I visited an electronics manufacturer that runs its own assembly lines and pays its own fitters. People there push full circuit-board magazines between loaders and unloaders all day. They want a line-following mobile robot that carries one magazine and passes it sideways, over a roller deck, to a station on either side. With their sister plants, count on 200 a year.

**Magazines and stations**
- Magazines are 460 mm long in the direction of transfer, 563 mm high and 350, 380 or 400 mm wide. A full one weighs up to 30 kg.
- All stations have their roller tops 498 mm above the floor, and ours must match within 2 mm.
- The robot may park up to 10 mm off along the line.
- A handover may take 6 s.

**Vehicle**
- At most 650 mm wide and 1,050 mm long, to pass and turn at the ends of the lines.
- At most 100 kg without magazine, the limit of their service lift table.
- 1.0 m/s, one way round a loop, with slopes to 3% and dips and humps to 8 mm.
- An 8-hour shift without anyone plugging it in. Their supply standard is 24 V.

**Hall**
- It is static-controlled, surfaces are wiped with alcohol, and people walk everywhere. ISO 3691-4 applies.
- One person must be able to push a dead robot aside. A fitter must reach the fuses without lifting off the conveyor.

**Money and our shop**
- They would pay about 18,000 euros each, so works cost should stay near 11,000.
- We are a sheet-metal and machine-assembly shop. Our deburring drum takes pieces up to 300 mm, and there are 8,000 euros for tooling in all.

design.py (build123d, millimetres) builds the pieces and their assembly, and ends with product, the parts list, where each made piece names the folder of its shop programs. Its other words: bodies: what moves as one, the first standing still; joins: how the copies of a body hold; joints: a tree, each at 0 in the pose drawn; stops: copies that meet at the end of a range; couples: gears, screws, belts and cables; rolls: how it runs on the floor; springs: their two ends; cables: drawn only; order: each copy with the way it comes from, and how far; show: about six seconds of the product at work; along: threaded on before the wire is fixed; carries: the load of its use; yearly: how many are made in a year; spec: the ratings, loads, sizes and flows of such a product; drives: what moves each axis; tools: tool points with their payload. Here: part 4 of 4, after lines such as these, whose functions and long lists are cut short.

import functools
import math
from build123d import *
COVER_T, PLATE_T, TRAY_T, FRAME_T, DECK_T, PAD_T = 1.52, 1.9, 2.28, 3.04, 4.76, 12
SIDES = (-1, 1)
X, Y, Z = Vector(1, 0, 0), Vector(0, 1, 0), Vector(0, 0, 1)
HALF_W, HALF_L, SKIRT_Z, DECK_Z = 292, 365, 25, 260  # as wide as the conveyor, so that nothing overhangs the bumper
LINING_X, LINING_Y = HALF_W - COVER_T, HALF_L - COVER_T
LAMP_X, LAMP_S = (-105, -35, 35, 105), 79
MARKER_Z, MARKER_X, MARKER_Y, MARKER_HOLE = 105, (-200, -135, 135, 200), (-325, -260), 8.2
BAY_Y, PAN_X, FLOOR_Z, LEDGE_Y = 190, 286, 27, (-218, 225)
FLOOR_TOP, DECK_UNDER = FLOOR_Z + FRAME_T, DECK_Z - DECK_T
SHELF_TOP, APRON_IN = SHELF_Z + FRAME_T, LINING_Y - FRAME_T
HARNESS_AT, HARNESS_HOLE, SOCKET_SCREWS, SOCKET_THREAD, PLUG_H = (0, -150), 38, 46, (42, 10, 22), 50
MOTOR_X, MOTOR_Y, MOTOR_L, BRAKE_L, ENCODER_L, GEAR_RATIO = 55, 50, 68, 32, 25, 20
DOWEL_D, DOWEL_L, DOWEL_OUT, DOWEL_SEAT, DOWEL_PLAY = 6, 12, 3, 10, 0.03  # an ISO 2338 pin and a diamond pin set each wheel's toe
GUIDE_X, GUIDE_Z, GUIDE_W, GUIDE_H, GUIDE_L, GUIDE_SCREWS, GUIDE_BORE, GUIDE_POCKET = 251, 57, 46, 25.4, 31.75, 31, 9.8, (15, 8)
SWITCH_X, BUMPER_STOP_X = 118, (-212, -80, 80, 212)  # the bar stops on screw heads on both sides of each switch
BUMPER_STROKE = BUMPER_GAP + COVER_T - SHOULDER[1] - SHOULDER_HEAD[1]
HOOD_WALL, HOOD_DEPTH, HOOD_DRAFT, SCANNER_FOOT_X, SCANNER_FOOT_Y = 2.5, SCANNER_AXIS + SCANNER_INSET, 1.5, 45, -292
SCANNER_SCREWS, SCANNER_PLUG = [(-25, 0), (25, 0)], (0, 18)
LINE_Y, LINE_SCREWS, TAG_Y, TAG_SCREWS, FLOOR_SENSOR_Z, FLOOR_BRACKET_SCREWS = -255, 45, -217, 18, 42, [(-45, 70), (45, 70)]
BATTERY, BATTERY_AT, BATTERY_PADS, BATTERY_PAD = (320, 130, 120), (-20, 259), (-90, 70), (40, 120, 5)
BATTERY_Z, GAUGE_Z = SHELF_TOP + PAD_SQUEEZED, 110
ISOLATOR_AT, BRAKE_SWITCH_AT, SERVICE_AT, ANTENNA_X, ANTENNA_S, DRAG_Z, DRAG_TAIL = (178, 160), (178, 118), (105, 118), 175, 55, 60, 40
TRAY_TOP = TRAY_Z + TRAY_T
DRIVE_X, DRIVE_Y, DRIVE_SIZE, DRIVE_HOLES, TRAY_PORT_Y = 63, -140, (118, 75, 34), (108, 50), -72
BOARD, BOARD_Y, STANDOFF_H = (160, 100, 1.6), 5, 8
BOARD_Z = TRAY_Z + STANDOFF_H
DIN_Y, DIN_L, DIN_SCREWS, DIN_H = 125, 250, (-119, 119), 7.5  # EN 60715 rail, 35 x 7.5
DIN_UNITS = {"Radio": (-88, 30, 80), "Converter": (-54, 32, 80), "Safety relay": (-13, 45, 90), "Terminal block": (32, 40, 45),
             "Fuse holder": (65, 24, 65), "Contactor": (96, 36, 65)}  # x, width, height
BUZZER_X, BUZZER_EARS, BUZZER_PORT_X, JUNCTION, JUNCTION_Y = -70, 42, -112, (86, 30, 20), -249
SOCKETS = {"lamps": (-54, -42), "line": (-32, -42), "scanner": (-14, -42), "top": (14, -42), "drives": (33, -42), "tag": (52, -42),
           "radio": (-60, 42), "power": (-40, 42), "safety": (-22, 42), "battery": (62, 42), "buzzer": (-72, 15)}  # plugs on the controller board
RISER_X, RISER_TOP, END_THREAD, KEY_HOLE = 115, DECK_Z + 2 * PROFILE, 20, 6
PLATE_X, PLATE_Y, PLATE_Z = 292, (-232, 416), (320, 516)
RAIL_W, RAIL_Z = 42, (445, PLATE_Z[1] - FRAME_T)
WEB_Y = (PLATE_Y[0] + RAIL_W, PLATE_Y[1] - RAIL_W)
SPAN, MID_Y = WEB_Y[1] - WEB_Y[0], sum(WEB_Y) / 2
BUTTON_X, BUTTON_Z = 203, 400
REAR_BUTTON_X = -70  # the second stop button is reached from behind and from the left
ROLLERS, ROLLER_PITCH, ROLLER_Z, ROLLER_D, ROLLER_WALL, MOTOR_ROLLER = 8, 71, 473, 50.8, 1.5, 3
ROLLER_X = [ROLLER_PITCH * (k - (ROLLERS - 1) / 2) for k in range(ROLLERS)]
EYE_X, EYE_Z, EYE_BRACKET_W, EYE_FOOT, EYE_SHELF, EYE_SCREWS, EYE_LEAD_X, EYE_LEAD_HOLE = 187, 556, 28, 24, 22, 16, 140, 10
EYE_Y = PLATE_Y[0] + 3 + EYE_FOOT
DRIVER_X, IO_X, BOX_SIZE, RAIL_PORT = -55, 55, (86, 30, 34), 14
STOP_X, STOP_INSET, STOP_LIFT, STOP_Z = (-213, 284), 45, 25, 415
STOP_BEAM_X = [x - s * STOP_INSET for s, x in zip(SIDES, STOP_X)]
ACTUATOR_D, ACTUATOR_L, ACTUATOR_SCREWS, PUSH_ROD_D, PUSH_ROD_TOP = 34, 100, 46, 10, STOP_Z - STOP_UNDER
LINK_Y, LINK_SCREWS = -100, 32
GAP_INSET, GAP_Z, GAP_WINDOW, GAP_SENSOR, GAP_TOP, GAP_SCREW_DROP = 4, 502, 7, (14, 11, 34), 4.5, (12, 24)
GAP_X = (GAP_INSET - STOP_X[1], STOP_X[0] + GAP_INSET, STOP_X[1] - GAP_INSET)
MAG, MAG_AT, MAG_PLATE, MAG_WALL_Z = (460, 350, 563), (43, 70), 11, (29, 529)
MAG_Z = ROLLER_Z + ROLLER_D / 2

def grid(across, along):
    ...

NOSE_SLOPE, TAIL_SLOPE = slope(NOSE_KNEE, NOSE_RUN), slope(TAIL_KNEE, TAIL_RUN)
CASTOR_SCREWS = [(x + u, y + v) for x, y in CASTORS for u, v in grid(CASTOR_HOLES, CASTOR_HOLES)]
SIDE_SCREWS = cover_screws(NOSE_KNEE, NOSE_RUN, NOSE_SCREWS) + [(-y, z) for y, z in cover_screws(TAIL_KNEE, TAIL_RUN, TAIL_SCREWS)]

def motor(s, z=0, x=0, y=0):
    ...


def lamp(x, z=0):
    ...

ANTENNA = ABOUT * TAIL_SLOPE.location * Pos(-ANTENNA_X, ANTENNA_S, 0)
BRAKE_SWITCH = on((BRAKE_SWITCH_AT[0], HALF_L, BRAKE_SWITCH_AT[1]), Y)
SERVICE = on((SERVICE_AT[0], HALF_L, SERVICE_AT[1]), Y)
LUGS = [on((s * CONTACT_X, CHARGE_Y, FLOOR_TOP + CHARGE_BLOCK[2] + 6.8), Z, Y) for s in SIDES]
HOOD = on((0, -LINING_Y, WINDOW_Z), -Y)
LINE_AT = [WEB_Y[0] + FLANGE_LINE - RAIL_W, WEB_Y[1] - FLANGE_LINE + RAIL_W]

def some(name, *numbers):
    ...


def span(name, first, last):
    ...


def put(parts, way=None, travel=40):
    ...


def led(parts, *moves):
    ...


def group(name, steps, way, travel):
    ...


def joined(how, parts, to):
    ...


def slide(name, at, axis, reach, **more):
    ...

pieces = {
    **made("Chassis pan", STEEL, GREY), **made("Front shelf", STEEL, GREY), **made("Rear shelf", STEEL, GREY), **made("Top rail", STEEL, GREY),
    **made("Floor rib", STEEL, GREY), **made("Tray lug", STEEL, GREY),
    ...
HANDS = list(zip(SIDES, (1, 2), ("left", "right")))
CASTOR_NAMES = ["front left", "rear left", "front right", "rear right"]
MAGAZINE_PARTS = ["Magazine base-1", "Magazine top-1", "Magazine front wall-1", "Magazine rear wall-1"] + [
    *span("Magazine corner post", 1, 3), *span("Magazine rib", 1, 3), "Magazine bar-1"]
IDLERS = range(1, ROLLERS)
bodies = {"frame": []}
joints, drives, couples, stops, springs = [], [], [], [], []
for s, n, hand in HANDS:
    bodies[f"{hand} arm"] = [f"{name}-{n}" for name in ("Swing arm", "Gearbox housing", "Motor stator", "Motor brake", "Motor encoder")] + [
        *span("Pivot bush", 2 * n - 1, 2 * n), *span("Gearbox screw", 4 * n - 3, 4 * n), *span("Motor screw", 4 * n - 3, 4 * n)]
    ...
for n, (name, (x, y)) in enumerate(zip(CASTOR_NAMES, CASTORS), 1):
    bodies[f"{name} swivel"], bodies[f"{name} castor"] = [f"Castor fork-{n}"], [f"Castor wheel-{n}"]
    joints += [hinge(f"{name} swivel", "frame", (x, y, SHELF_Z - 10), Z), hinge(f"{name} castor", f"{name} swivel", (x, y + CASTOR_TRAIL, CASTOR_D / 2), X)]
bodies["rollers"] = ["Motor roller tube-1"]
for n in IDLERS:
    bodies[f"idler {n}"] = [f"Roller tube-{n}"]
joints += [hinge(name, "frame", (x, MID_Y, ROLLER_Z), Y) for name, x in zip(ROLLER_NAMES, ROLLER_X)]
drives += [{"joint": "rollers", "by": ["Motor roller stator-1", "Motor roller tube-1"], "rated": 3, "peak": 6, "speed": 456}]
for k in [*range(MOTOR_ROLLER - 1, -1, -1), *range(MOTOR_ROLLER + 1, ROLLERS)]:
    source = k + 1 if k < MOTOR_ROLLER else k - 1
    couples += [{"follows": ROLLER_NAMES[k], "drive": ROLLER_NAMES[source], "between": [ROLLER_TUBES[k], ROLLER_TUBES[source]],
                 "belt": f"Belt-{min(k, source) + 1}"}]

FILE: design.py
bodies["bumper"] = ["Bumper pad-1", "Bumper carrier-1"] + [f"{name}-{n}" for name in ("Bumper rod", "Rod screw", "Rod clip") for n in (1, 2)]
bodies["magazine"] = MAGAZINE_PARTS
joints += [slide("bumper", (GUIDE_X, -APRON_IN, GUIDE_Z), Y, (0, BUMPER_STROKE)),
           slide("magazine", (*MAG_AT, MAG_Z), X, [s * (PLATE_X + MAG[0] / 2) - MAG_AT[0] for s in SIDES], loose=True, after={"right stop": -STOP_LIFT})]
stops += [{"joint": "bumper", "at": 0, "between": ["Rod clip-1", "Guide block-1"]},
          {"joint": "bumper", "at": BUMPER_STROKE, "between": ["Bumper carrier-1", "Bumper stop screw-1"]}]

joins = [
    *joined("weld", ["Front shelf-1", "Rear shelf-1", *span("Top rail", 1, 2), *span("Floor rib", 1, 2), *span("Tray lug", 1, 4)], "Chassis pan-1"),  # MIG, stitched
    *joined("press", span("Rail plug", 1, 4), some("Top rail", 1, 2, 1, 2)), *joined("press", span("Tie cap", 1, 2), "Riser tie-2"),
    # Self-clinching nuts and standoffs: the sheet flows into their undercut and knurl; hardened ones in stainless
    *joined("press", span("Castor nut", 1, 16), ["Front shelf-1" if y < 0 else "Rear shelf-1" for _, y in CASTOR_SCREWS]),
    *joined("press", span("Ledge nut", 1, 5) + span("Lug nut", 1, 2) + span("Bulkhead nut", 1, 3) + span("Buzzer nut", 1, 2), "Chassis pan-1"),
    *joined("press", span("Shelf nut", 1, 2) + span("Junction nut", 1, 2) + span("Apron nut", 5, 8), "Front shelf-1"),
    *joined("press", span("Shelf nut", 3, 6) + span("Apron nut", 1, 4), "Rear shelf-1"),
    *joined("press", span("Tray nut", 1, 10) + span("Board standoff", 1, 6), "Electronics tray-1"),
    *joined("press", span("Tray end nut", 1, 4), span("Tray lug", 1, 4)),
    *joined("press", span("Cover nut", 1, 16), ["Nose cover-1" if y < 0 else "Tail cover-1" for y, _ in 2 * SIDE_SCREWS]),
    *joined("press", span("Deck nut", 1, 2) + span("Hatch nut", 1, 8), "Deck-1"),
    *joined("press", span("Plate nut", 1, 4) + span("Stop beam nut", 1, 2) + span("Module nut", 1, 4), "Front rail-1"),
    *joined("press", span("Plate nut", 5, 8) + span("Stop beam nut", 3, 4), "Rear rail-1"),
    *joined("press", span("Lane arm nut", 1, 4), span("Front lane arm", 1, 2) + span("Rear lane arm", 1, 2)),
    *joined("press", span("Pivot bush", 1, 4), some("Swing arm", 1, 1, 2, 2)), *joined("overmould", span("Tyre", 1, 2), span("Wheel hub", 1, 2)),
    *joined("glue", span("Travel pad", 1, 4), span("Post foot", 1, 2) + span("Spring cap", 1, 2)), *joined("glue", span("Battery pad", 1, 2), "Rear shelf-1"),
    *joined("glue", span("Edge strip", 1, 2), "Deck-1"), *joined("glue", span("Grip", 1, 2), ["Left cover-1", "Right cover-1"]),
    ["Bumper pad-1", "Bumper carrier-1", "glue"], ["Window trim-1", "Nose cover-1", "glue"],
    *joined("snap", [f"{name}-1" for name in DIN_UNITS], "Mounting rail-1"),
    *joined("press", span("Clevis dowel", 1, 2) + span("Clevis diamond pin", 1, 2), 2 * span("Clevis", 1, 2)),  # a slotted punch clocks the diamond pin
    *joined("press", span("Stop barrel", 1, 4), some("Stop beam", 1, 1, 2, 2)),
]


def drive_module(s, n, hand):
    """Built on the bench with its clevis; it goes in through the side of the bay, and is set down on its dowels."""
    four, out = (4 * n - 3, 4 * n), s * X
    gearbox = [put([f"Gearbox housing-{n}", f"Gearbox input-{n}", f"Gearbox output-{n}"]), put(f"Wheel key-{n}", Y)]
    bench = [put(f"Swing arm-{n}"), put(f"Pivot bush-{2 * n - 1}", -out), put(f"Pivot bush-{2 * n}", out), *group(f"{hand} gearbox", gearbox, -out, 70),
             put(span("Gearbox screw", *four), out, 50), put([f"Motor {part}-{n}" for part in ("stator", "rotor", "brake", "encoder")], Y),
             put(span("Motor screw", *four), Y, 140), put(f"Clevis-{n}", -Z, 70), put([f"Clevis dowel-{n}", f"Clevis diamond pin-{n}"], -Z),
             put(f"Pivot pin-{n}", out, 70), put(f"Pivot clip-{n}", Z)]
    wheel = [put(f"Wheel hub-{n}"), {"put": [f"Tyre-{n}"], "in_place": "poured"}]  # the tread is pressed and cured onto the hub
    return [*group(f"{hand} foot", [put(f"Post foot-{n}"), put(f"Travel pad-{n}", Z)], out, 160),
            {"group": f"{hand} drive", "steps": bench}, led([f"@{hand} drive"], (DOWEL_OUT + 1) * Z, 280 * out),
            put(span("Clevis screw", *four), -Z), put(f"Spring post-{n}", -Z, 170), put(f"Suspension spring-{n}", Z, 200),
            *group(f"{hand} cap", [put(f"Spring cap-{n}"), put(f"Travel pad-{n + 2}", -Z)], Z, 180), put(f"Preload nut-{n}", Z, 110),
            *group(f"{hand} road wheel", wheel, out, 150), put(f"Wheel washer-{n}", out, 60), put(f"Wheel screw-{n}", out, 60)]


def castor_nuts(end):
    return [f"Castor nut-{n}" for n, (_, y) in enumerate(CASTOR_SCREWS, 1) if y * end > 0]


def idler(n):
    """Its hexagon goes into the front rail, and a comb holds its far end until the rear rail is on."""
    return put([f"Roller tube-{n}", f"Roller shaft-{n}", *span("Roller cap", 2 * n - 1, 2 * n)], Y)


def load_stop(n):
    """Built on the bench; it ties the two rails together."""
    two = (2 * n - 1, 2 * n)
    blade = [put(f"Stop blade-{n}"), put(span("Stop pin", *two), -Z), put(span("Blade screw", 3 * n - 2, 3 * n - 1), Z)]
    steps = [put(f"Stop beam-{n}"), put(span("Stop barrel", *two), Z, 70), put([f"Stop actuator-{n}", f"Actuator rod-{n}"], -Z, 70), put(f"Station link-{n}", -Z),
             put(span("Actuator screw", *two) + span("Link screw", *two), -Z, 110), put(f"Stop guard-{n}", Z, 70), put(span("Guard screw", *two), Z, 70),
             *group(f"blade {n}", blade, Z, 140), put(f"Blade screw-{3 * n}", Z), put(span("Stop spacer", *two), Z)]
    return [*group(f"load stop {n}", steps, -Z, 110), put(span("Stop beam screw", *two), -Z, 80)]


def lane_guide(e, n, end):
    """Built on the bench, lowered between the rollers, and screwed on from inside the rail."""
    two = (2 * n - 1, 2 * n)
    steps = [put(f"Lane guide-{n}"), put(span(f"{end} lane arm", 1, 2), Z), put(span("Lane arm nut", *two), -e * Y, 20), put(span("Lane guide screw", *two), Z)]
    return [*group(f"lane {n}", steps, Z, 50), put(span("Lane arm screw", *two), e * Y, 60)]


def side_cover(s, n, hand):
    two = (2 * n + 3, 2 * n + 4)
    steps = [put(f"{hand.title()} cover-1"), put(f"Grip-{n}", s * X), put(span("Marker lamp", *two), s * X), put(span("Marker nut", *two), -s * X)]
    return [*group(f"{hand} side", steps, s * X, 50), put(span("Cover screw", 8 * n - 7, 8 * n), s * X)]


LENSES = ["Red lens-1", "Amber lens-1", "Amber lens-2", "Green lens-1"]
TAIL_OUT = Vector(0, -TAIL_SLOPE.z_dir.Y, TAIL_SLOPE.z_dir.Z)
order = [
    put("Chassis pan-1"), led(span("Ledge nut", 1, 3), -20 * Z, -200 * Y), led(span("Ledge nut", 4, 5) + span("Lug nut", 1, 2), -20 * Z, 200 * Y),
    put(span("Bulkhead nut", 1, 2), Y), put(["Bulkhead nut-3", *span("Buzzer nut", 1, 2)], -Y),
    *group("fore part", [put("Front shelf-1"), put(castor_nuts(-1), Z), put(span("Shelf nut", 1, 2) + span("Junction nut", 1, 2), -Z, 90),
                         put(span("Apron nut", 5, 8), Y)], -Y, 40),
    *group("aft part", [put("Rear shelf-1"), put(castor_nuts(1), Z), put(span("Shelf nut", 3, 6), -Z, 90), put(span("Apron nut", 1, 4), -Y)], Y, 40),
    *[step for n, e in enumerate(2 * SIDES, 1) for step in group(f"lug {n}", [put(f"Tray lug-{n}"), put(f"Tray end nut-{n}", -Z)], -e * Y, 20)],
    put(span("Floor rib", 1, 2), Z, 240), put(span("Top rail", 1, 2), Z),
    put(span("Rail plug", 1, 2), -Y), put(span("Rail plug", 3, 4), Y), put(span("Shelf grommet", 1, 2), Z), put("Shelf grommet-3", Y),
    *group("floor sensors", [put("Floor sensor bracket-1"), put(["Line sensor-1", "Tag reader-1"], -Z), put(span("Floor sensor screw", 1, 4), Z)], -Z, 90),
    led(span("Bulkhead screw", 1, 2), -90 * Y, -90 * Z), put("Drag strap-1", -Z, 80), put("Bulkhead screw-3", Y),
    put(["Buzzer-1", "Buzzer grommet-1"], Y), put(span("Buzzer screw", 1, 2), Y),
    *group("charger", [put("Charging block-1"), put(span("Charging contact", 1, 2), -Z), put(span("Contact nut", 1, 2), Z),
                       put(span("Cable lug", 1, 2), Z), put(span("Lug lock nut", 1, 2), Z)], Z, 260),
    put(span("Charging block screw", 1, 2), -Z),
    put(span("Bumper switch", 1, 2), -Y, 60), put(span("Switch nut", 1, 2), Y, 50), put(span("Guide block", 1, 2), -Z, 60),
    put(span("Guide screw", 1, 4) + span("Bumper stop screw", 1, 4), -Y), put(span("Bumper spring", 1, 2), -Y),
    *group("bumper bar", [put("Bumper carrier-1"), put(span("Bumper rod", 1, 2), Y), put(span("Rod screw", 1, 2), -Y), put("Bumper pad-1", -Y)], -Y, 70),
    put(span("Rod clip", 1, 2), -Z, 70),
    *[put([f"Castor {part}-{n}" for part in ("plate", "fork", "wheel")], -Z, 100) for n in range(1, 5)], put(span("Castor screw", 1, 16), -Z, 110),
    put(span("Nose stay", 1, 2), -Y), put(span("Stay screw", 1, 2), Y),
    *group("electronics", [
        put("Electronics tray-1"), put(span("Tray nut", 1, 10) + span("Board standoff", 1, 6), -Z), put(span("Tray grommet", 1, 2), Z),
        put(["Servo drive-1", "Servo drive-2", "Controller board-1", "Mounting rail-1"], Z),
        put(span("Equipment screw", 1, 10) + span("Board screw", 1, 6), Z, 60),
        put([f"{name}-1" for name in DIN_UNITS], Z)], Z, 170),
    put(span("Tray screw", 1, 4), Z), put(span("Bulkhead grommet", 1, 2), -Y), put("Bulkhead grommet-3", Y),
    *[step for side in HANDS for step in drive_module(*side)],
    *group("front scanner", [put("Scanner hood-1"), put("Scanner-1", -Y, 100), put("Scanner bracket-1", Y), put(span("Scanner screw", 1, 2), Y)], Z, 100),
    put(span("Scanner bracket screw", 1, 2), Z, 80),
    put("Nose junction-1", Z), put(span("Junction screw", 1, 2), Z),
    put(span("Battery pad", 1, 2), Z, 20), {"group": "power pack", "steps": [put("Battery-1"), put(span("Battery strap", 1, 2), Z, 140)]},
    led(["@power pack"], 10 * Z, 200 * Y),
    put(span("Strap screw", 1, 4), Z),
    {"group": "nose", "steps": [
        put("Nose cover-1"), put(span("Cover nut", 1, 4), X), put(span("Cover nut", 9, 12), -X), put("Window trim-1", -Y),
        *[put([f"Lamp body-{n}", lens], NOSE_SLOPE.z_dir, 50) for n, lens in enumerate(LENSES, 1)],
        put(span("Panel nut", 1, 4), -NOSE_SLOPE.z_dir), put(span("Marker lamp", 1, 4), -Y), put(span("Marker nut", 1, 4), Y)]},
    led(["@nose"], 42 * Z, -5 * Y, 14 * Z, -180 * Y), put(span("Nose screw", 1, 2), -Y),
    *group("tail", [put("Tail cover-1"), put(span("Cover nut", 5, 8), X), put(span("Cover nut", 13, 16), -X), put("Isolator-1", -Y, 60), put("Panel nut-7", Y, 50),
                    put(["Brake release switch-1", "Service socket-1"], Y), put(span("Panel nut", 8, 9), -Y, 60),
                    put("Antenna-1", TAIL_OUT), put("Antenna nut-1", -TAIL_OUT, 20)], Y, 110),
    put(span("Tail screw", 1, 4), Y),
    *[step for side in HANDS for step in side_cover(*side)],
    *group("lid", [put("Deck-1"), put(span("Deck nut", 1, 2) + span("Hatch nut", 1, 8), -Z), put(["Deck socket-1", *span("Edge strip", 1, 2)], Z),
                   put(span("Socket screw", 1, 4), Z)], Z, 40),
    put(span("Deck screw", 1, 3) + span("Deck rear screw", 1, 2), Z), put("Deck hatch-1", Z), put(span("Hatch screw", 1, 4), Z),
    *group("riser", [
        put(span("Riser beam", 1, 2)), put(span("Slot nut", 1, 2), -Y), put(span("Slot nut", 3, 4), Y, 200), put(span("Beam screw", 1, 4), -Y),
        put(span("Beam screw", 5, 8), Y), put(span("Riser tie", 1, 2), X, 280),
        *[step for n, s in enumerate(2 * SIDES, 1) for step in group(f"post {n}", [put(f"Riser post-{n}"), put(f"Post foot screw-{n}", -Z)], s * X, 50)],
        put("Tie cap-1", -X), put("Tie cap-2", X)], Z, 40),
    put(span("Gusset", 1, 2) + span("Riser lug", 1, 2), Z, 80), put(span("Gusset washer", 1, 2), Z, 80), put(span("Riser bolt", 1, 4), Z, 80),
    put(["Gusset screw-1", "Thumb screw-1"], -X), put(["Gusset screw-2", "Thumb screw-2"], X), put("Deck plug-1", Z, 20),
    *group("conveyor", [
        put("Front rail-1"), led(span("Plate nut", 1, 4), -20 * Z, -50 * Y), led(span("Stop beam nut", 1, 2) + span("Module nut", 1, 4), 20 * Z, -50 * Y),
        put(span("Rail grommet", 1, 3), -Z), put(["Motor roller stator-1", "Motor roller tube-1"], Y), put("Motor roller nut-1", -Y, 50),
        *[idler(n) for n in IDLERS],
        *group("far rail", [put("Rear rail-1"), led(span("Plate nut", 5, 8), -20 * Z, 50 * Y), led(span("Stop beam nut", 3, 4), 20 * Z, 50 * Y)], Y, 40),
        *load_stop(1), *load_stop(2), put(["Roller driver-1", "Input output module-1"], -Z), put(span("Module screw", 1, 4), -Z, 50),
        {"put": span("Belt", 1, 7), "in_place": "wound"},  # each belt is laid round its rollers and butt welded there
        *lane_guide(-1, 1, "Front"), *lane_guide(1, 2, "Rear"), put(span("Gap sensor", 1, 3), -Y, 50), put(span("Gap sensor screw", 1, 6), -Y, 50)], Z, 180),
    led(span("Post top screw", 1, 2), 25 * Z, -50 * Y), led(span("Post top screw", 3, 4), 25 * Z, 50 * Y),
    *group("panel", [put("Front plate-1"), put(["Reset button-1", "Reset cap-1"], -Y, 50), put(["Stop button-1", "Stop mushroom-1"], -Y, 60),
                     put(span("Panel nut", 5, 6), Y, 60)], -Y, 70),
    put(span("Lead grommet", 1, 2), Z),
    *group("rear panel", [put("Rear plate-1"), put(["Stop button-2", "Stop mushroom-2"], Y, 60), put("Panel nut-10", -Y, 60)], Y, 70),
    put(span("Plate screw", 1, 8), Z), put(span("Light sensor bracket", 1, 2), Z), put(span("Bracket screw", 1, 4), Z, 60),
    put(span("Light sensor", 1, 2), Z), put(span("Light sensor screw", 1, 4), Z), put("Sensor plug-1", X), put("Sensor plug-2", -X),
    put(MAGAZINE_PARTS, -X, 600),
]


def lead(d, colour, *points, ends_on="frame"):
    """A cable along straight runs, with corners rounded to a little over three diameters."""
    points = [Vector(p) for p in points]
    ways = [(b - a).normalized() for a, b in zip(points, points[1:])]
    through = [("frame", points[0], ways[0])]
    for corner, before, after in zip(points[1:], ways, ways[1:]):
        back = 3.2 * d * math.tan(math.radians(before.get_angle(after)) / 2)
        through += [("frame", corner - before * back, before), ("frame", corner + after * back, after)]
    through.append((ends_on, points[-1], ways[-1]))
    return {"d": d, "finish": f"{colour} rubber", "through": [[body, [round(v, 2) for v in at], [round(v, 3) for v in way]] for body, at, way in through]}


def terminal(unit, end, dx=0, dy=0):
    """A terminal on the front (-1) or rear (1) shoulder of a unit on the mounting rail."""
    x, _, height = DIN_UNITS[unit]
    return Vector(x + dx, DIN_Y + end * 31 + dy, TRAY_TOP + height - 15)


def socket(name):
    return Vector(SOCKETS[name][0], BOARD_Y + SOCKETS[name][1], BOARD_Z + BOARD[2])


def drive_plug(s, dx):
    return Vector(s * (DRIVE_X + dx), DRIVE_Y + DRIVE_SIZE[1] / 2 + 6, TRAY_TOP + 23)


def over(point, z):
    return Vector(point.X, point.Y, z)


def bridge(d, colour, start, end, z):
    return lead(d, colour, start, over(start, z), over(end, z), end)


def from_nose(x, z, end):
    """Through a port in the front bulkhead, and down onto a terminal."""
    return [(x, -BAY_Y - 15, z), (x, -BAY_Y + 40, z), over(end, z), end]


def to_top(d, colour, start, z, pole, top, *onward):
    """Two leads: from a terminal, along under the deck to its socket, and from the plug up and onward."""
    at = Vector(HARNESS_AT) + Vector(pole)
    return [lead(d, colour, start, over(start, z), over(at, z), over(at, DECK_UNDER)), lead(d, colour, over(at, DECK_Z + PLUG_H), over(at, top), *onward)]


BATTERY_END, BOX_UNDER, BOX_BACK = BATTERY_AT[0] + BATTERY[0] / 2 + 8, RAIL_Z[0] - BOX_SIZE[2], LINE_AT[0] + BOX_SIZE[1] / 2
JUNCTION_TOP, SENSOR_LEAD_Y, SENSOR_LEAD_Z = SHELF_TOP + JUNCTION[2], EYE_Y + EYE_SHELF - 12, EYE_Z + 5.5
ISOLATOR_BACK, LUG_ENDS = LINING_Y - 50, [(place * Pos(16, 0, 0.5)).position for place in LUGS]
GAUGE = Vector(BATTERY_END, BATTERY_AT[1], BATTERY_Z + GAUGE_Z)
BRAKE_POLES = [(BRAKE_SWITCH * Pos(x, y, -32)).position for x, y in grid(8, 8)]
SERVICE_BACK, GAP_LEAD_Y, GAP_LEAD_Z = (SERVICE * Pos(0, 0, -26)).position, WEB_Y[0] - FRAME_T - GAP_SENSOR[1] / 2, GAP_Z + GAP_TOP - GAP_SENSOR[2]
SCANNER_END = (HOOD * Pos(*SCANNER_PLUG, -HOOD_DEPTH - 14)).position

# Supply rails
#   Battery rail, 24 V: pack (50 A fuse) > isolator > fuse holder, in 6 mm2 wire; the return goes to the terminal block.
#     The charging contacts feed the pack's one-way charge port with 20 A, in 4 mm2, and are dead away from the charger.
#   Drive rail, 24 V: 30 A fuse > contactor > terminal block > two servo drives (8 A each, 24 A for a second; 15 A fuses, 2 x 2.5 mm2),
#     and the roller driver (3 A, 6 A peak) with the actuator outputs (10 A fuse, 2 x 1.5 mm2).
#   Control rail, 24 V 5 A: 7.5 A fuse > converter > safety relay, radio and controller board (2 A fuse), which makes 5 V and 3.3 V and feeds the sensors,
#     the lamps, and the logic of the drives and the input output module, so that they keep count and CAN when the contactor is out.
#   Release rail, 24 V 0.8 A: key switch on the tail > both brakes, through diodes in the motors' plugs. It does not pass the contactor.
#     Key left, it takes the pack through the 2 A fuse; key right, it takes both poles from the service socket, for a pack that is flat or has tripped.
#     The socket's other two poles lead a hand charger's 10 A to the pack's second charge port, in 1.5 mm2. Nothing else opens a brake at rest.
# Loads and inputs
#   Wheel motors and their brakes (0.4 A): servo drives, by the motor cables. Encoders: servo drives, by the encoder cables, and on to the safety relay
#     by the yellow leads. Both drives are on the board's CAN bus, and so is the pack's gauge: the vehicle goes to charge at 25%, and parks at 10%.
#     The bus ends at the left drive and at the input output module: only their 120 ohm terminators are switched in.
#   Motor roller and its Hall sensors: roller driver, commanded by the input output module.
#   Stop actuators (0.8 A each, on reversing outputs of 3 A), their end switches, light and gap sensors and station links: input output module, on CAN too.
#     The light sensors see the magazine come and go, and the right one stays covered while it is aboard. When its tail clears the gap sensor of the open
#     blade, 31 mm are left to the other blade, and the rollers stop it within 18. They stand while a blade moves, and start when it reports down.
#     A blade rises only while its gap sensor is clear; the wheels start only when all three are clear and both blades report up.
#   Pilot and marker lamps: the board's lamp driver, through the nose junction. Buzzer, line sensor, tag reader, radio (RS-232) and warning fields: the board.
# Stop circuit, in two channels
#   Both stop buttons, bumper sensors and key switch (turned either way): the relay drops the contactor and the drives' torque inputs
#     until the white button resets it.
#   Scanner: the drives ramp down and lose their torque inputs, and the contactor stays in. Its fields span the conveyor from 20 behind the bumper's face on.
#     After any halt, buzzer and lamps warn for 2 s; the first 0.2 m, which brings the front plate to where the field began, is crept with 120 N at most.
#   Permit and choice of field: high-side outputs of the board, 24 V when on; a dead board or a broken wire gives no permit.
#   Speed monitor: 1 m/s with the 0.6 m field; 0.3 m/s with the 0.15 m field that the board asks for at bends and stations.
#     The vehicle runs one way round a loop, past its stations and over its charger, and the monitor trips if it moves backward.
cables = [
    # Pack, its gauge, isolator and charging contacts
    lead(5, "red", (BATTERY_END, 275, 150), (186, 275, 154), (186, ISOLATOR_BACK, 154)),
    lead(5, "red", (174, ISOLATOR_BACK, 165), (174, 270, 165), (174, 235, 200), (174, 160, 200), (140, 152, 222), over(terminal("Fuse holder", 1, -6, -4), 222),
         terminal("Fuse holder", 1, -6, -4)),
    lead(5, "black", (BATTERY_END, 242, 150), (190, 242, 150), (162, 232, 194), (162, 174, 194), (100, 174, 205), (46, 174, 205),
         over(terminal("Terminal block", 1, 14), 185), terminal("Terminal block", 1, 14)),
    lead(3, "purple", GAUGE, GAUGE + 12 * X, (154, 215, 203), (154, socket("battery").Y, 203), over(socket("battery"), 203), socket("battery")),
    *[lead(4, colour, end, (end.X, y, end.Z), (x, y, end.Z), (x, y, 124), (x, turn, 124), (port, turn, 126), (port, pole, 126), (BATTERY_END, pole, 126))
      for colour, end, x, y, turn, port, pole in (("black", LUG_ENDS[0], 102, -60, 146, 182, 272), ("red", LUG_ENDS[1], 96, -70, 152, 174, 256))],
    # Service socket: to the pack's second charge port, and to the key switch
    lead(4, "red", SERVICE_BACK + 9 * Z, over(SERVICE_BACK, 146), (BATTERY_END + 3, SERVICE_BACK.Y, 146), (BATTERY_END + 3, 308, 146), (170, 288, 138),
         (170, 264, 138), (BATTERY_END, 264, 138)),
    lead(3, "red", SERVICE_BACK + 9 * X, (BRAKE_SWITCH * Pos(-9, 0, -26)).position),
    # Key switch: its supply, its contacts in the stop circuit, and both brakes
    lead(3, "red", BRAKE_POLES[2], (182, 312, 122), (202, 296, 135), (202, 240, 198), (184, 215, 198), (184, 160, 198), (150, 160, 228),
         over(terminal("Fuse holder", 1, 8, 4), 228), terminal("Fuse holder", 1, 8, 4)),
    lead(3, "yellow", BRAKE_POLES[0], (174, 305, 122), (196, 290, 135), (196, 240, 206), (184, 215, 206), (184, 145, 206), (150, 145, 249),
         over(terminal("Safety relay", 1, 0, -4), 249), terminal("Safety relay", 1, 0, -4)),
    lead(3, "orange", BRAKE_POLES[1], (174, 300, 114), (174, 260, 118), (174, 170, 118), (120, 170, 126), (-43, 170, 126), (-43, 140, 126), (-43, 140, 105),
         ends_on="left arm"),
    lead(3, "orange", BRAKE_POLES[3], (182, 300, 114), (182, 260, 118), (182, 140, 118), (67, 140, 118), (67, 140, 105), ends_on="right arm"),
    # Along the mounting rail, to the board, and the buzzer
    bridge(5, "red", terminal("Fuse holder", -1, -6, -4), terminal("Contactor", -1, 0, -4), 212),
    bridge(5, "red", terminal("Contactor", 1, -8, 8), terminal("Terminal block", 1, -10, 8), 212),
    bridge(3, "red", terminal("Fuse holder", -1, 2, 4), terminal("Converter", -1, 10, 4), 244),
    bridge(3, "black", terminal("Terminal block", 1, -17, 4), terminal("Converter", 1, 10, 4), 238),
    bridge(3, "grey", terminal("Converter", 1, 0, -4), terminal("Safety relay", 1, -12, -4), 230),
    bridge(3, "grey", terminal("Converter", 1, -10), terminal("Radio", 1, 4), 222),
    bridge(3, "yellow", terminal("Safety relay", 1, 14, -4), terminal("Contactor", 1, 10), 234),
    bridge(4, "grey", terminal("Converter", -1, -4, -4), socket("power"), 222),
    bridge(3, "grey", terminal("Radio", -1), socket("radio"), 216),
    bridge(3, "grey", terminal("Safety relay", -1, -18, -5), socket("safety"), 232),
    lead(2, "grey", (BUZZER_X - 15, 202, DRAG_Z), (BUZZER_PORT_X, 202, DRAG_Z), (BUZZER_PORT_X, 165, DRAG_Z), (BUZZER_PORT_X, 165, 115), (-141, 140, 115),
         (-141, 140, 172), (-115, 60, 172), over(socket("buzzer"), 172), socket("buzzer")),
    # Antenna, and logic supply and CAN to the drives
    lead(3, "black", terminal("Radio", 1, -6, 4), over(terminal("Radio", 1, -6, 4), 244), (130, 168, 244), (176, 168, 212), (176, 270, 212),
         (ANTENNA * Pos(0, 0, -34)).position, (ANTENNA * Pos(0, 0, -20)).position),
    bridge(4, "purple", socket("drives"), drive_plug(1, -34), 186), bridge(4, "purple", drive_plug(1, -26), drive_plug(-1, -26), 192),
    # Conveyor: roller supply, CAN, both stop buttons in series, reset button, motor roller and its command, and gap sensors
    *to_top(6, "black", terminal("Terminal block", -1, -2, 4), 231, (-8, -10), 360, (DRIVER_X, LINE_AT[0], 360), (DRIVER_X, LINE_AT[0], BOX_UNDER)),
    *to_top(5, "purple", socket("top"), 222, (8, -10), 372, (IO_X, LINE_AT[0], 372), (IO_X, LINE_AT[0], BOX_UNDER)),
    *to_top(5, "yellow", terminal("Safety relay", -1, 16, -5), 237, (9, 6), 345, (BUTTON_X, -150, 345), (BUTTON_X, -150, BUTTON_Z),
            (BUTTON_X, PLATE_Y[0] + 44, BUTTON_Z)),
    lead(5, "yellow", (BUTTON_X - 7.5, -198, BUTTON_Z), (160, -198, BUTTON_Z), (160, -198, 333), (160, -130, 333), (RISER_X + 10, -90, 323),
         (RISER_X + 10, 335, 323), (REAR_BUTTON_X, 335, 323), (REAR_BUTTON_X, 335, BUTTON_Z), (REAR_BUTTON_X, PLATE_Y[1] - 44, BUTTON_Z)),
    *to_top(4, "grey", terminal("Safety relay", -1, 4, -5), 240, (-9, 6), 345, (-BUTTON_X, -165, 345), (-BUTTON_X, -165, BUTTON_Z),
            (-BUTTON_X, PLATE_Y[0] + 32, BUTTON_Z)),
    lead(4, "grey", (ROLLER_X[MOTOR_ROLLER], WEB_Y[0] - 14, ROLLER_Z), (ROLLER_X[MOTOR_ROLLER], -223, ROLLER_Z), (0, LINE_AT[0], ROLLER_Z), (0, LINE_AT[0], 424),
         (DRIVER_X + 31, LINE_AT[0], 424)),
    bridge(3, "grey", Vector(DRIVER_X + 22, LINE_AT[0], BOX_UNDER), Vector(IO_X - 22, LINE_AT[0], BOX_UNDER), 394),

    *[lead(2.5, "black", (x, GAP_LEAD_Y, GAP_LEAD_Z), (x, GAP_LEAD_Y, high), (port + 20 * (1 if x > 0 else -1), LINE_AT[0] + dy, high), (port, LINE_AT[0] + dy, high),
           (port, LINE_AT[0] + dy, low), (port, -178, low), (IO_X + dx, -178, low), (IO_X + dx, BOX_BACK, low))
      for x, high, port, dy, low, dx in zip(GAP_X, (458, 463, 460), (-EYE_LEAD_X - 2, -EYE_LEAD_X - 2, EYE_LEAD_X + 2), (-1.5, 1.5, 0), (426, 429, 426), (-2, -26, 24))],
    # Nose: lamps, scanner, line sensor and tag reader
    lead(6, "grey", (-22, JUNCTION_Y + 8, JUNCTION_TOP), (-22, JUNCTION_Y + 8, 165), (-100, -245, 206), (-100, -160, 206), (-66, -120, 206),
         over(socket("lamps"), 202), socket("lamps")),
    lead(4, "yellow", SCANNER_END + X * 2, (2, -232, SCANNER_END.Z), (80, -232, 221), (80, -150, 221), (68, -70, 221), (62, -20, 242), (40, 60, 242),
         over(terminal("Safety relay", -1, 10, 3), 242), terminal("Safety relay", -1, 10, 3)),
    lead(4, "grey", SCANNER_END - X * 2, (-2, -232, SCANNER_END.Z), (-80, -232, 218), *from_nose(-80, 218, socket("scanner"))),
    lead(4, "grey", (-68, LINE_Y, FLOOR_SENSOR_Z), (-68, LINE_Y, 66), (-43, -215, 72), (-43, -215, 150), (-88, -222, 197), *from_nose(-88, 197, socket("line"))),
    lead(3, "grey", (25, TAG_Y, 30), (72, TAG_Y, 30), (72, TAG_Y, 70), (44, -215, 70), (44, -215, 150), (90, -225, 198), *from_nose(90, 198, socket("tag"))),
    *[lead(2.5, "grey", lamp(x, -32).position, lamp(x, -50).position, (x / 7, JUNCTION_Y - 6, 150), (x / 7, JUNCTION_Y - 6, JUNCTION_TOP)) for x in LAMP_X],
]
for s, n, hand in HANDS:
    sensor_input, torque_input = terminal("Safety relay", -1, -6 + 4 * s, 3), terminal("Safety relay", -1, -8 + 4 * s, -5)
    motor_plug, encoder_plug = motor(s, 26 - MOTOR_L, 12, 37).position, motor(s, -MOTOR_L - BRAKE_L - 3.5, -12, 38).position
    cables += [
        # Drive supply, torque input with the encoder's signal, motor with brake, and encoder
        bridge(7, "black", terminal("Terminal block", -1, 12 * s, -4), drive_plug(s, 30), 210),
        bridge(3, "yellow", torque_input, drive_plug(s, 16), 226),
        *[lead(d, colour, (plug.X, DRIVE_Y + DRIVE_SIZE[1] / 2 + 12, TRAY_TOP + 16), (plug.X, -70, TRAY_TOP + 16), (plug.X, -70, 114), (plug.X, -46, 114),
               (plug.X, -24, 124), (plug.X, 40, 124), (plug.X, 75, plug.Z), plug, ends_on=f"{hand} arm")
          for d, colour, plug in ((6, "orange", motor_plug), (5, "green", encoder_plug))],
        # Bumper sensor, light sensor, actuator with its end switches, station link and marker lamps
        lead(3, "yellow", (s * SWITCH_X, -HALF_L + 40, GUIDE_Z), (s * SWITCH_X, -314, GUIDE_Z), (s * 36, -308, GUIDE_Z), (s * 36, -222, GUIDE_Z),
             (s * 36, -222, 234), (s * 95, -222, 228), (s * 95, -150, 222), (s * 95, -115, 247), (s * 20, 30, 247), over(sensor_input, 247), sensor_input),
        lead(3, "black", (s * (EYE_X - 73), SENSOR_LEAD_Y, SENSOR_LEAD_Z), (s * 99, SENSOR_LEAD_Y, SENSOR_LEAD_Z), (s * 104, -203, 538),
             (s * EYE_LEAD_X, LINE_AT[0], 529), (s * EYE_LEAD_X, LINE_AT[0], 500), (s * (EYE_LEAD_X - 1.5), LINE_AT[0], 470), (s * (EYE_LEAD_X - 1.5), LINE_AT[0], 433),
             (s * (EYE_LEAD_X - 1.5), -178, 433), (IO_X + s * 8, -178, 433), (IO_X + s * 8, BOX_BACK, 433)),
        lead(4, "grey", (STOP_BEAM_X[n - 1] - s * ACTUATOR_D / 2, MID_Y, 365), (IO_X + s * 24, MID_Y, 415), (IO_X + s * 24, BOX_BACK, 415)),
        lead(3, "grey", (STOP_BEAM_X[n - 1] - s * 11, LINK_Y, 365), (IO_X + s * 60, LINK_Y, 422), (IO_X + s * 16, LINK_Y, 422), (IO_X + s * 16, BOX_BACK, 422)),
        *[lead(2, "grey", (s * x, 18 - HALF_L, MARKER_Z), (s * x, 34 - HALF_L, MARKER_Z), (s * (x - 20), -300, 130 + k), (s * (27 - k), JUNCTION_Y - 10, 134 + k),
               (s * (27 - k), JUNCTION_Y - 10, JUNCTION_TOP)) for x, k in zip(MARKER_X[2:], (0, 5))],
        *[lead(2, "grey", (s * (HALF_W - 18), y, MARKER_Z), (s * 205, y, MARKER_Z), (s * 205, y, 140 + k), (s * (27 - k), JUNCTION_Y, 140 + k),
               (s * (27 - k), JUNCTION_Y, JUNCTION_TOP)) for y, k in zip(MARKER_Y, (5, 0))],
    ]

TRANSFER, LEG = 300, 400
ROLLER_TURN = round(math.degrees(2 * TRANSFER / ROLLER_D))
product = {
    "name": "Magazine transport robot", "yearly": 200, "pieces": pieces, "bodies": bodies, "joins": joins, "joints": joints, "drives": drives, "couples": couples,
    "stops": stops, "springs": springs, "cables": cables, "order": order,
    "rolls": {"along": [0, -1, 0], "wheels": [[f"{hand} wheel", f"Tyre-{n}"] for _, n, hand in HANDS]
              + [[f"{name} castor", f"Castor wheel-{n}"] for n, name in enumerate(CASTOR_NAMES, 1)]},
    "tools": [{"on": "Roller shaft-4", "at": [*MAG_AT, MAG_Z], "payload_kg": 30}],
    "carries": [{"on": ["Magazine base-1"], "newtons": 300}],
    "show": [{"move": {"left stop": STOP_LIFT}, "seconds": 0.85}, {"move": {"roll": LEG}, "seconds": 1.2},
             {"move": {"left stop": 0, "right stop": -STOP_LIFT}, "light": True, "seconds": 0.85},
             {"move": {"rollers": -ROLLER_TURN, "magazine": -TRANSFER}, "seconds": 1.5}, {"move": {"rollers": 0, "magazine": 0}, "seconds": 1.5},
             {"move": {"left stop": STOP_LIFT, "right stop": 0}, "seconds": 0.85}, {"move": {"roll": 2 * LEG}, "seconds": 1.2}],
    "spec": {"grams": 104000, "volts": 24, "run_hours": 8},  # the mass is an estimate: 96 kg of vehicle and an empty magazine of 8
}
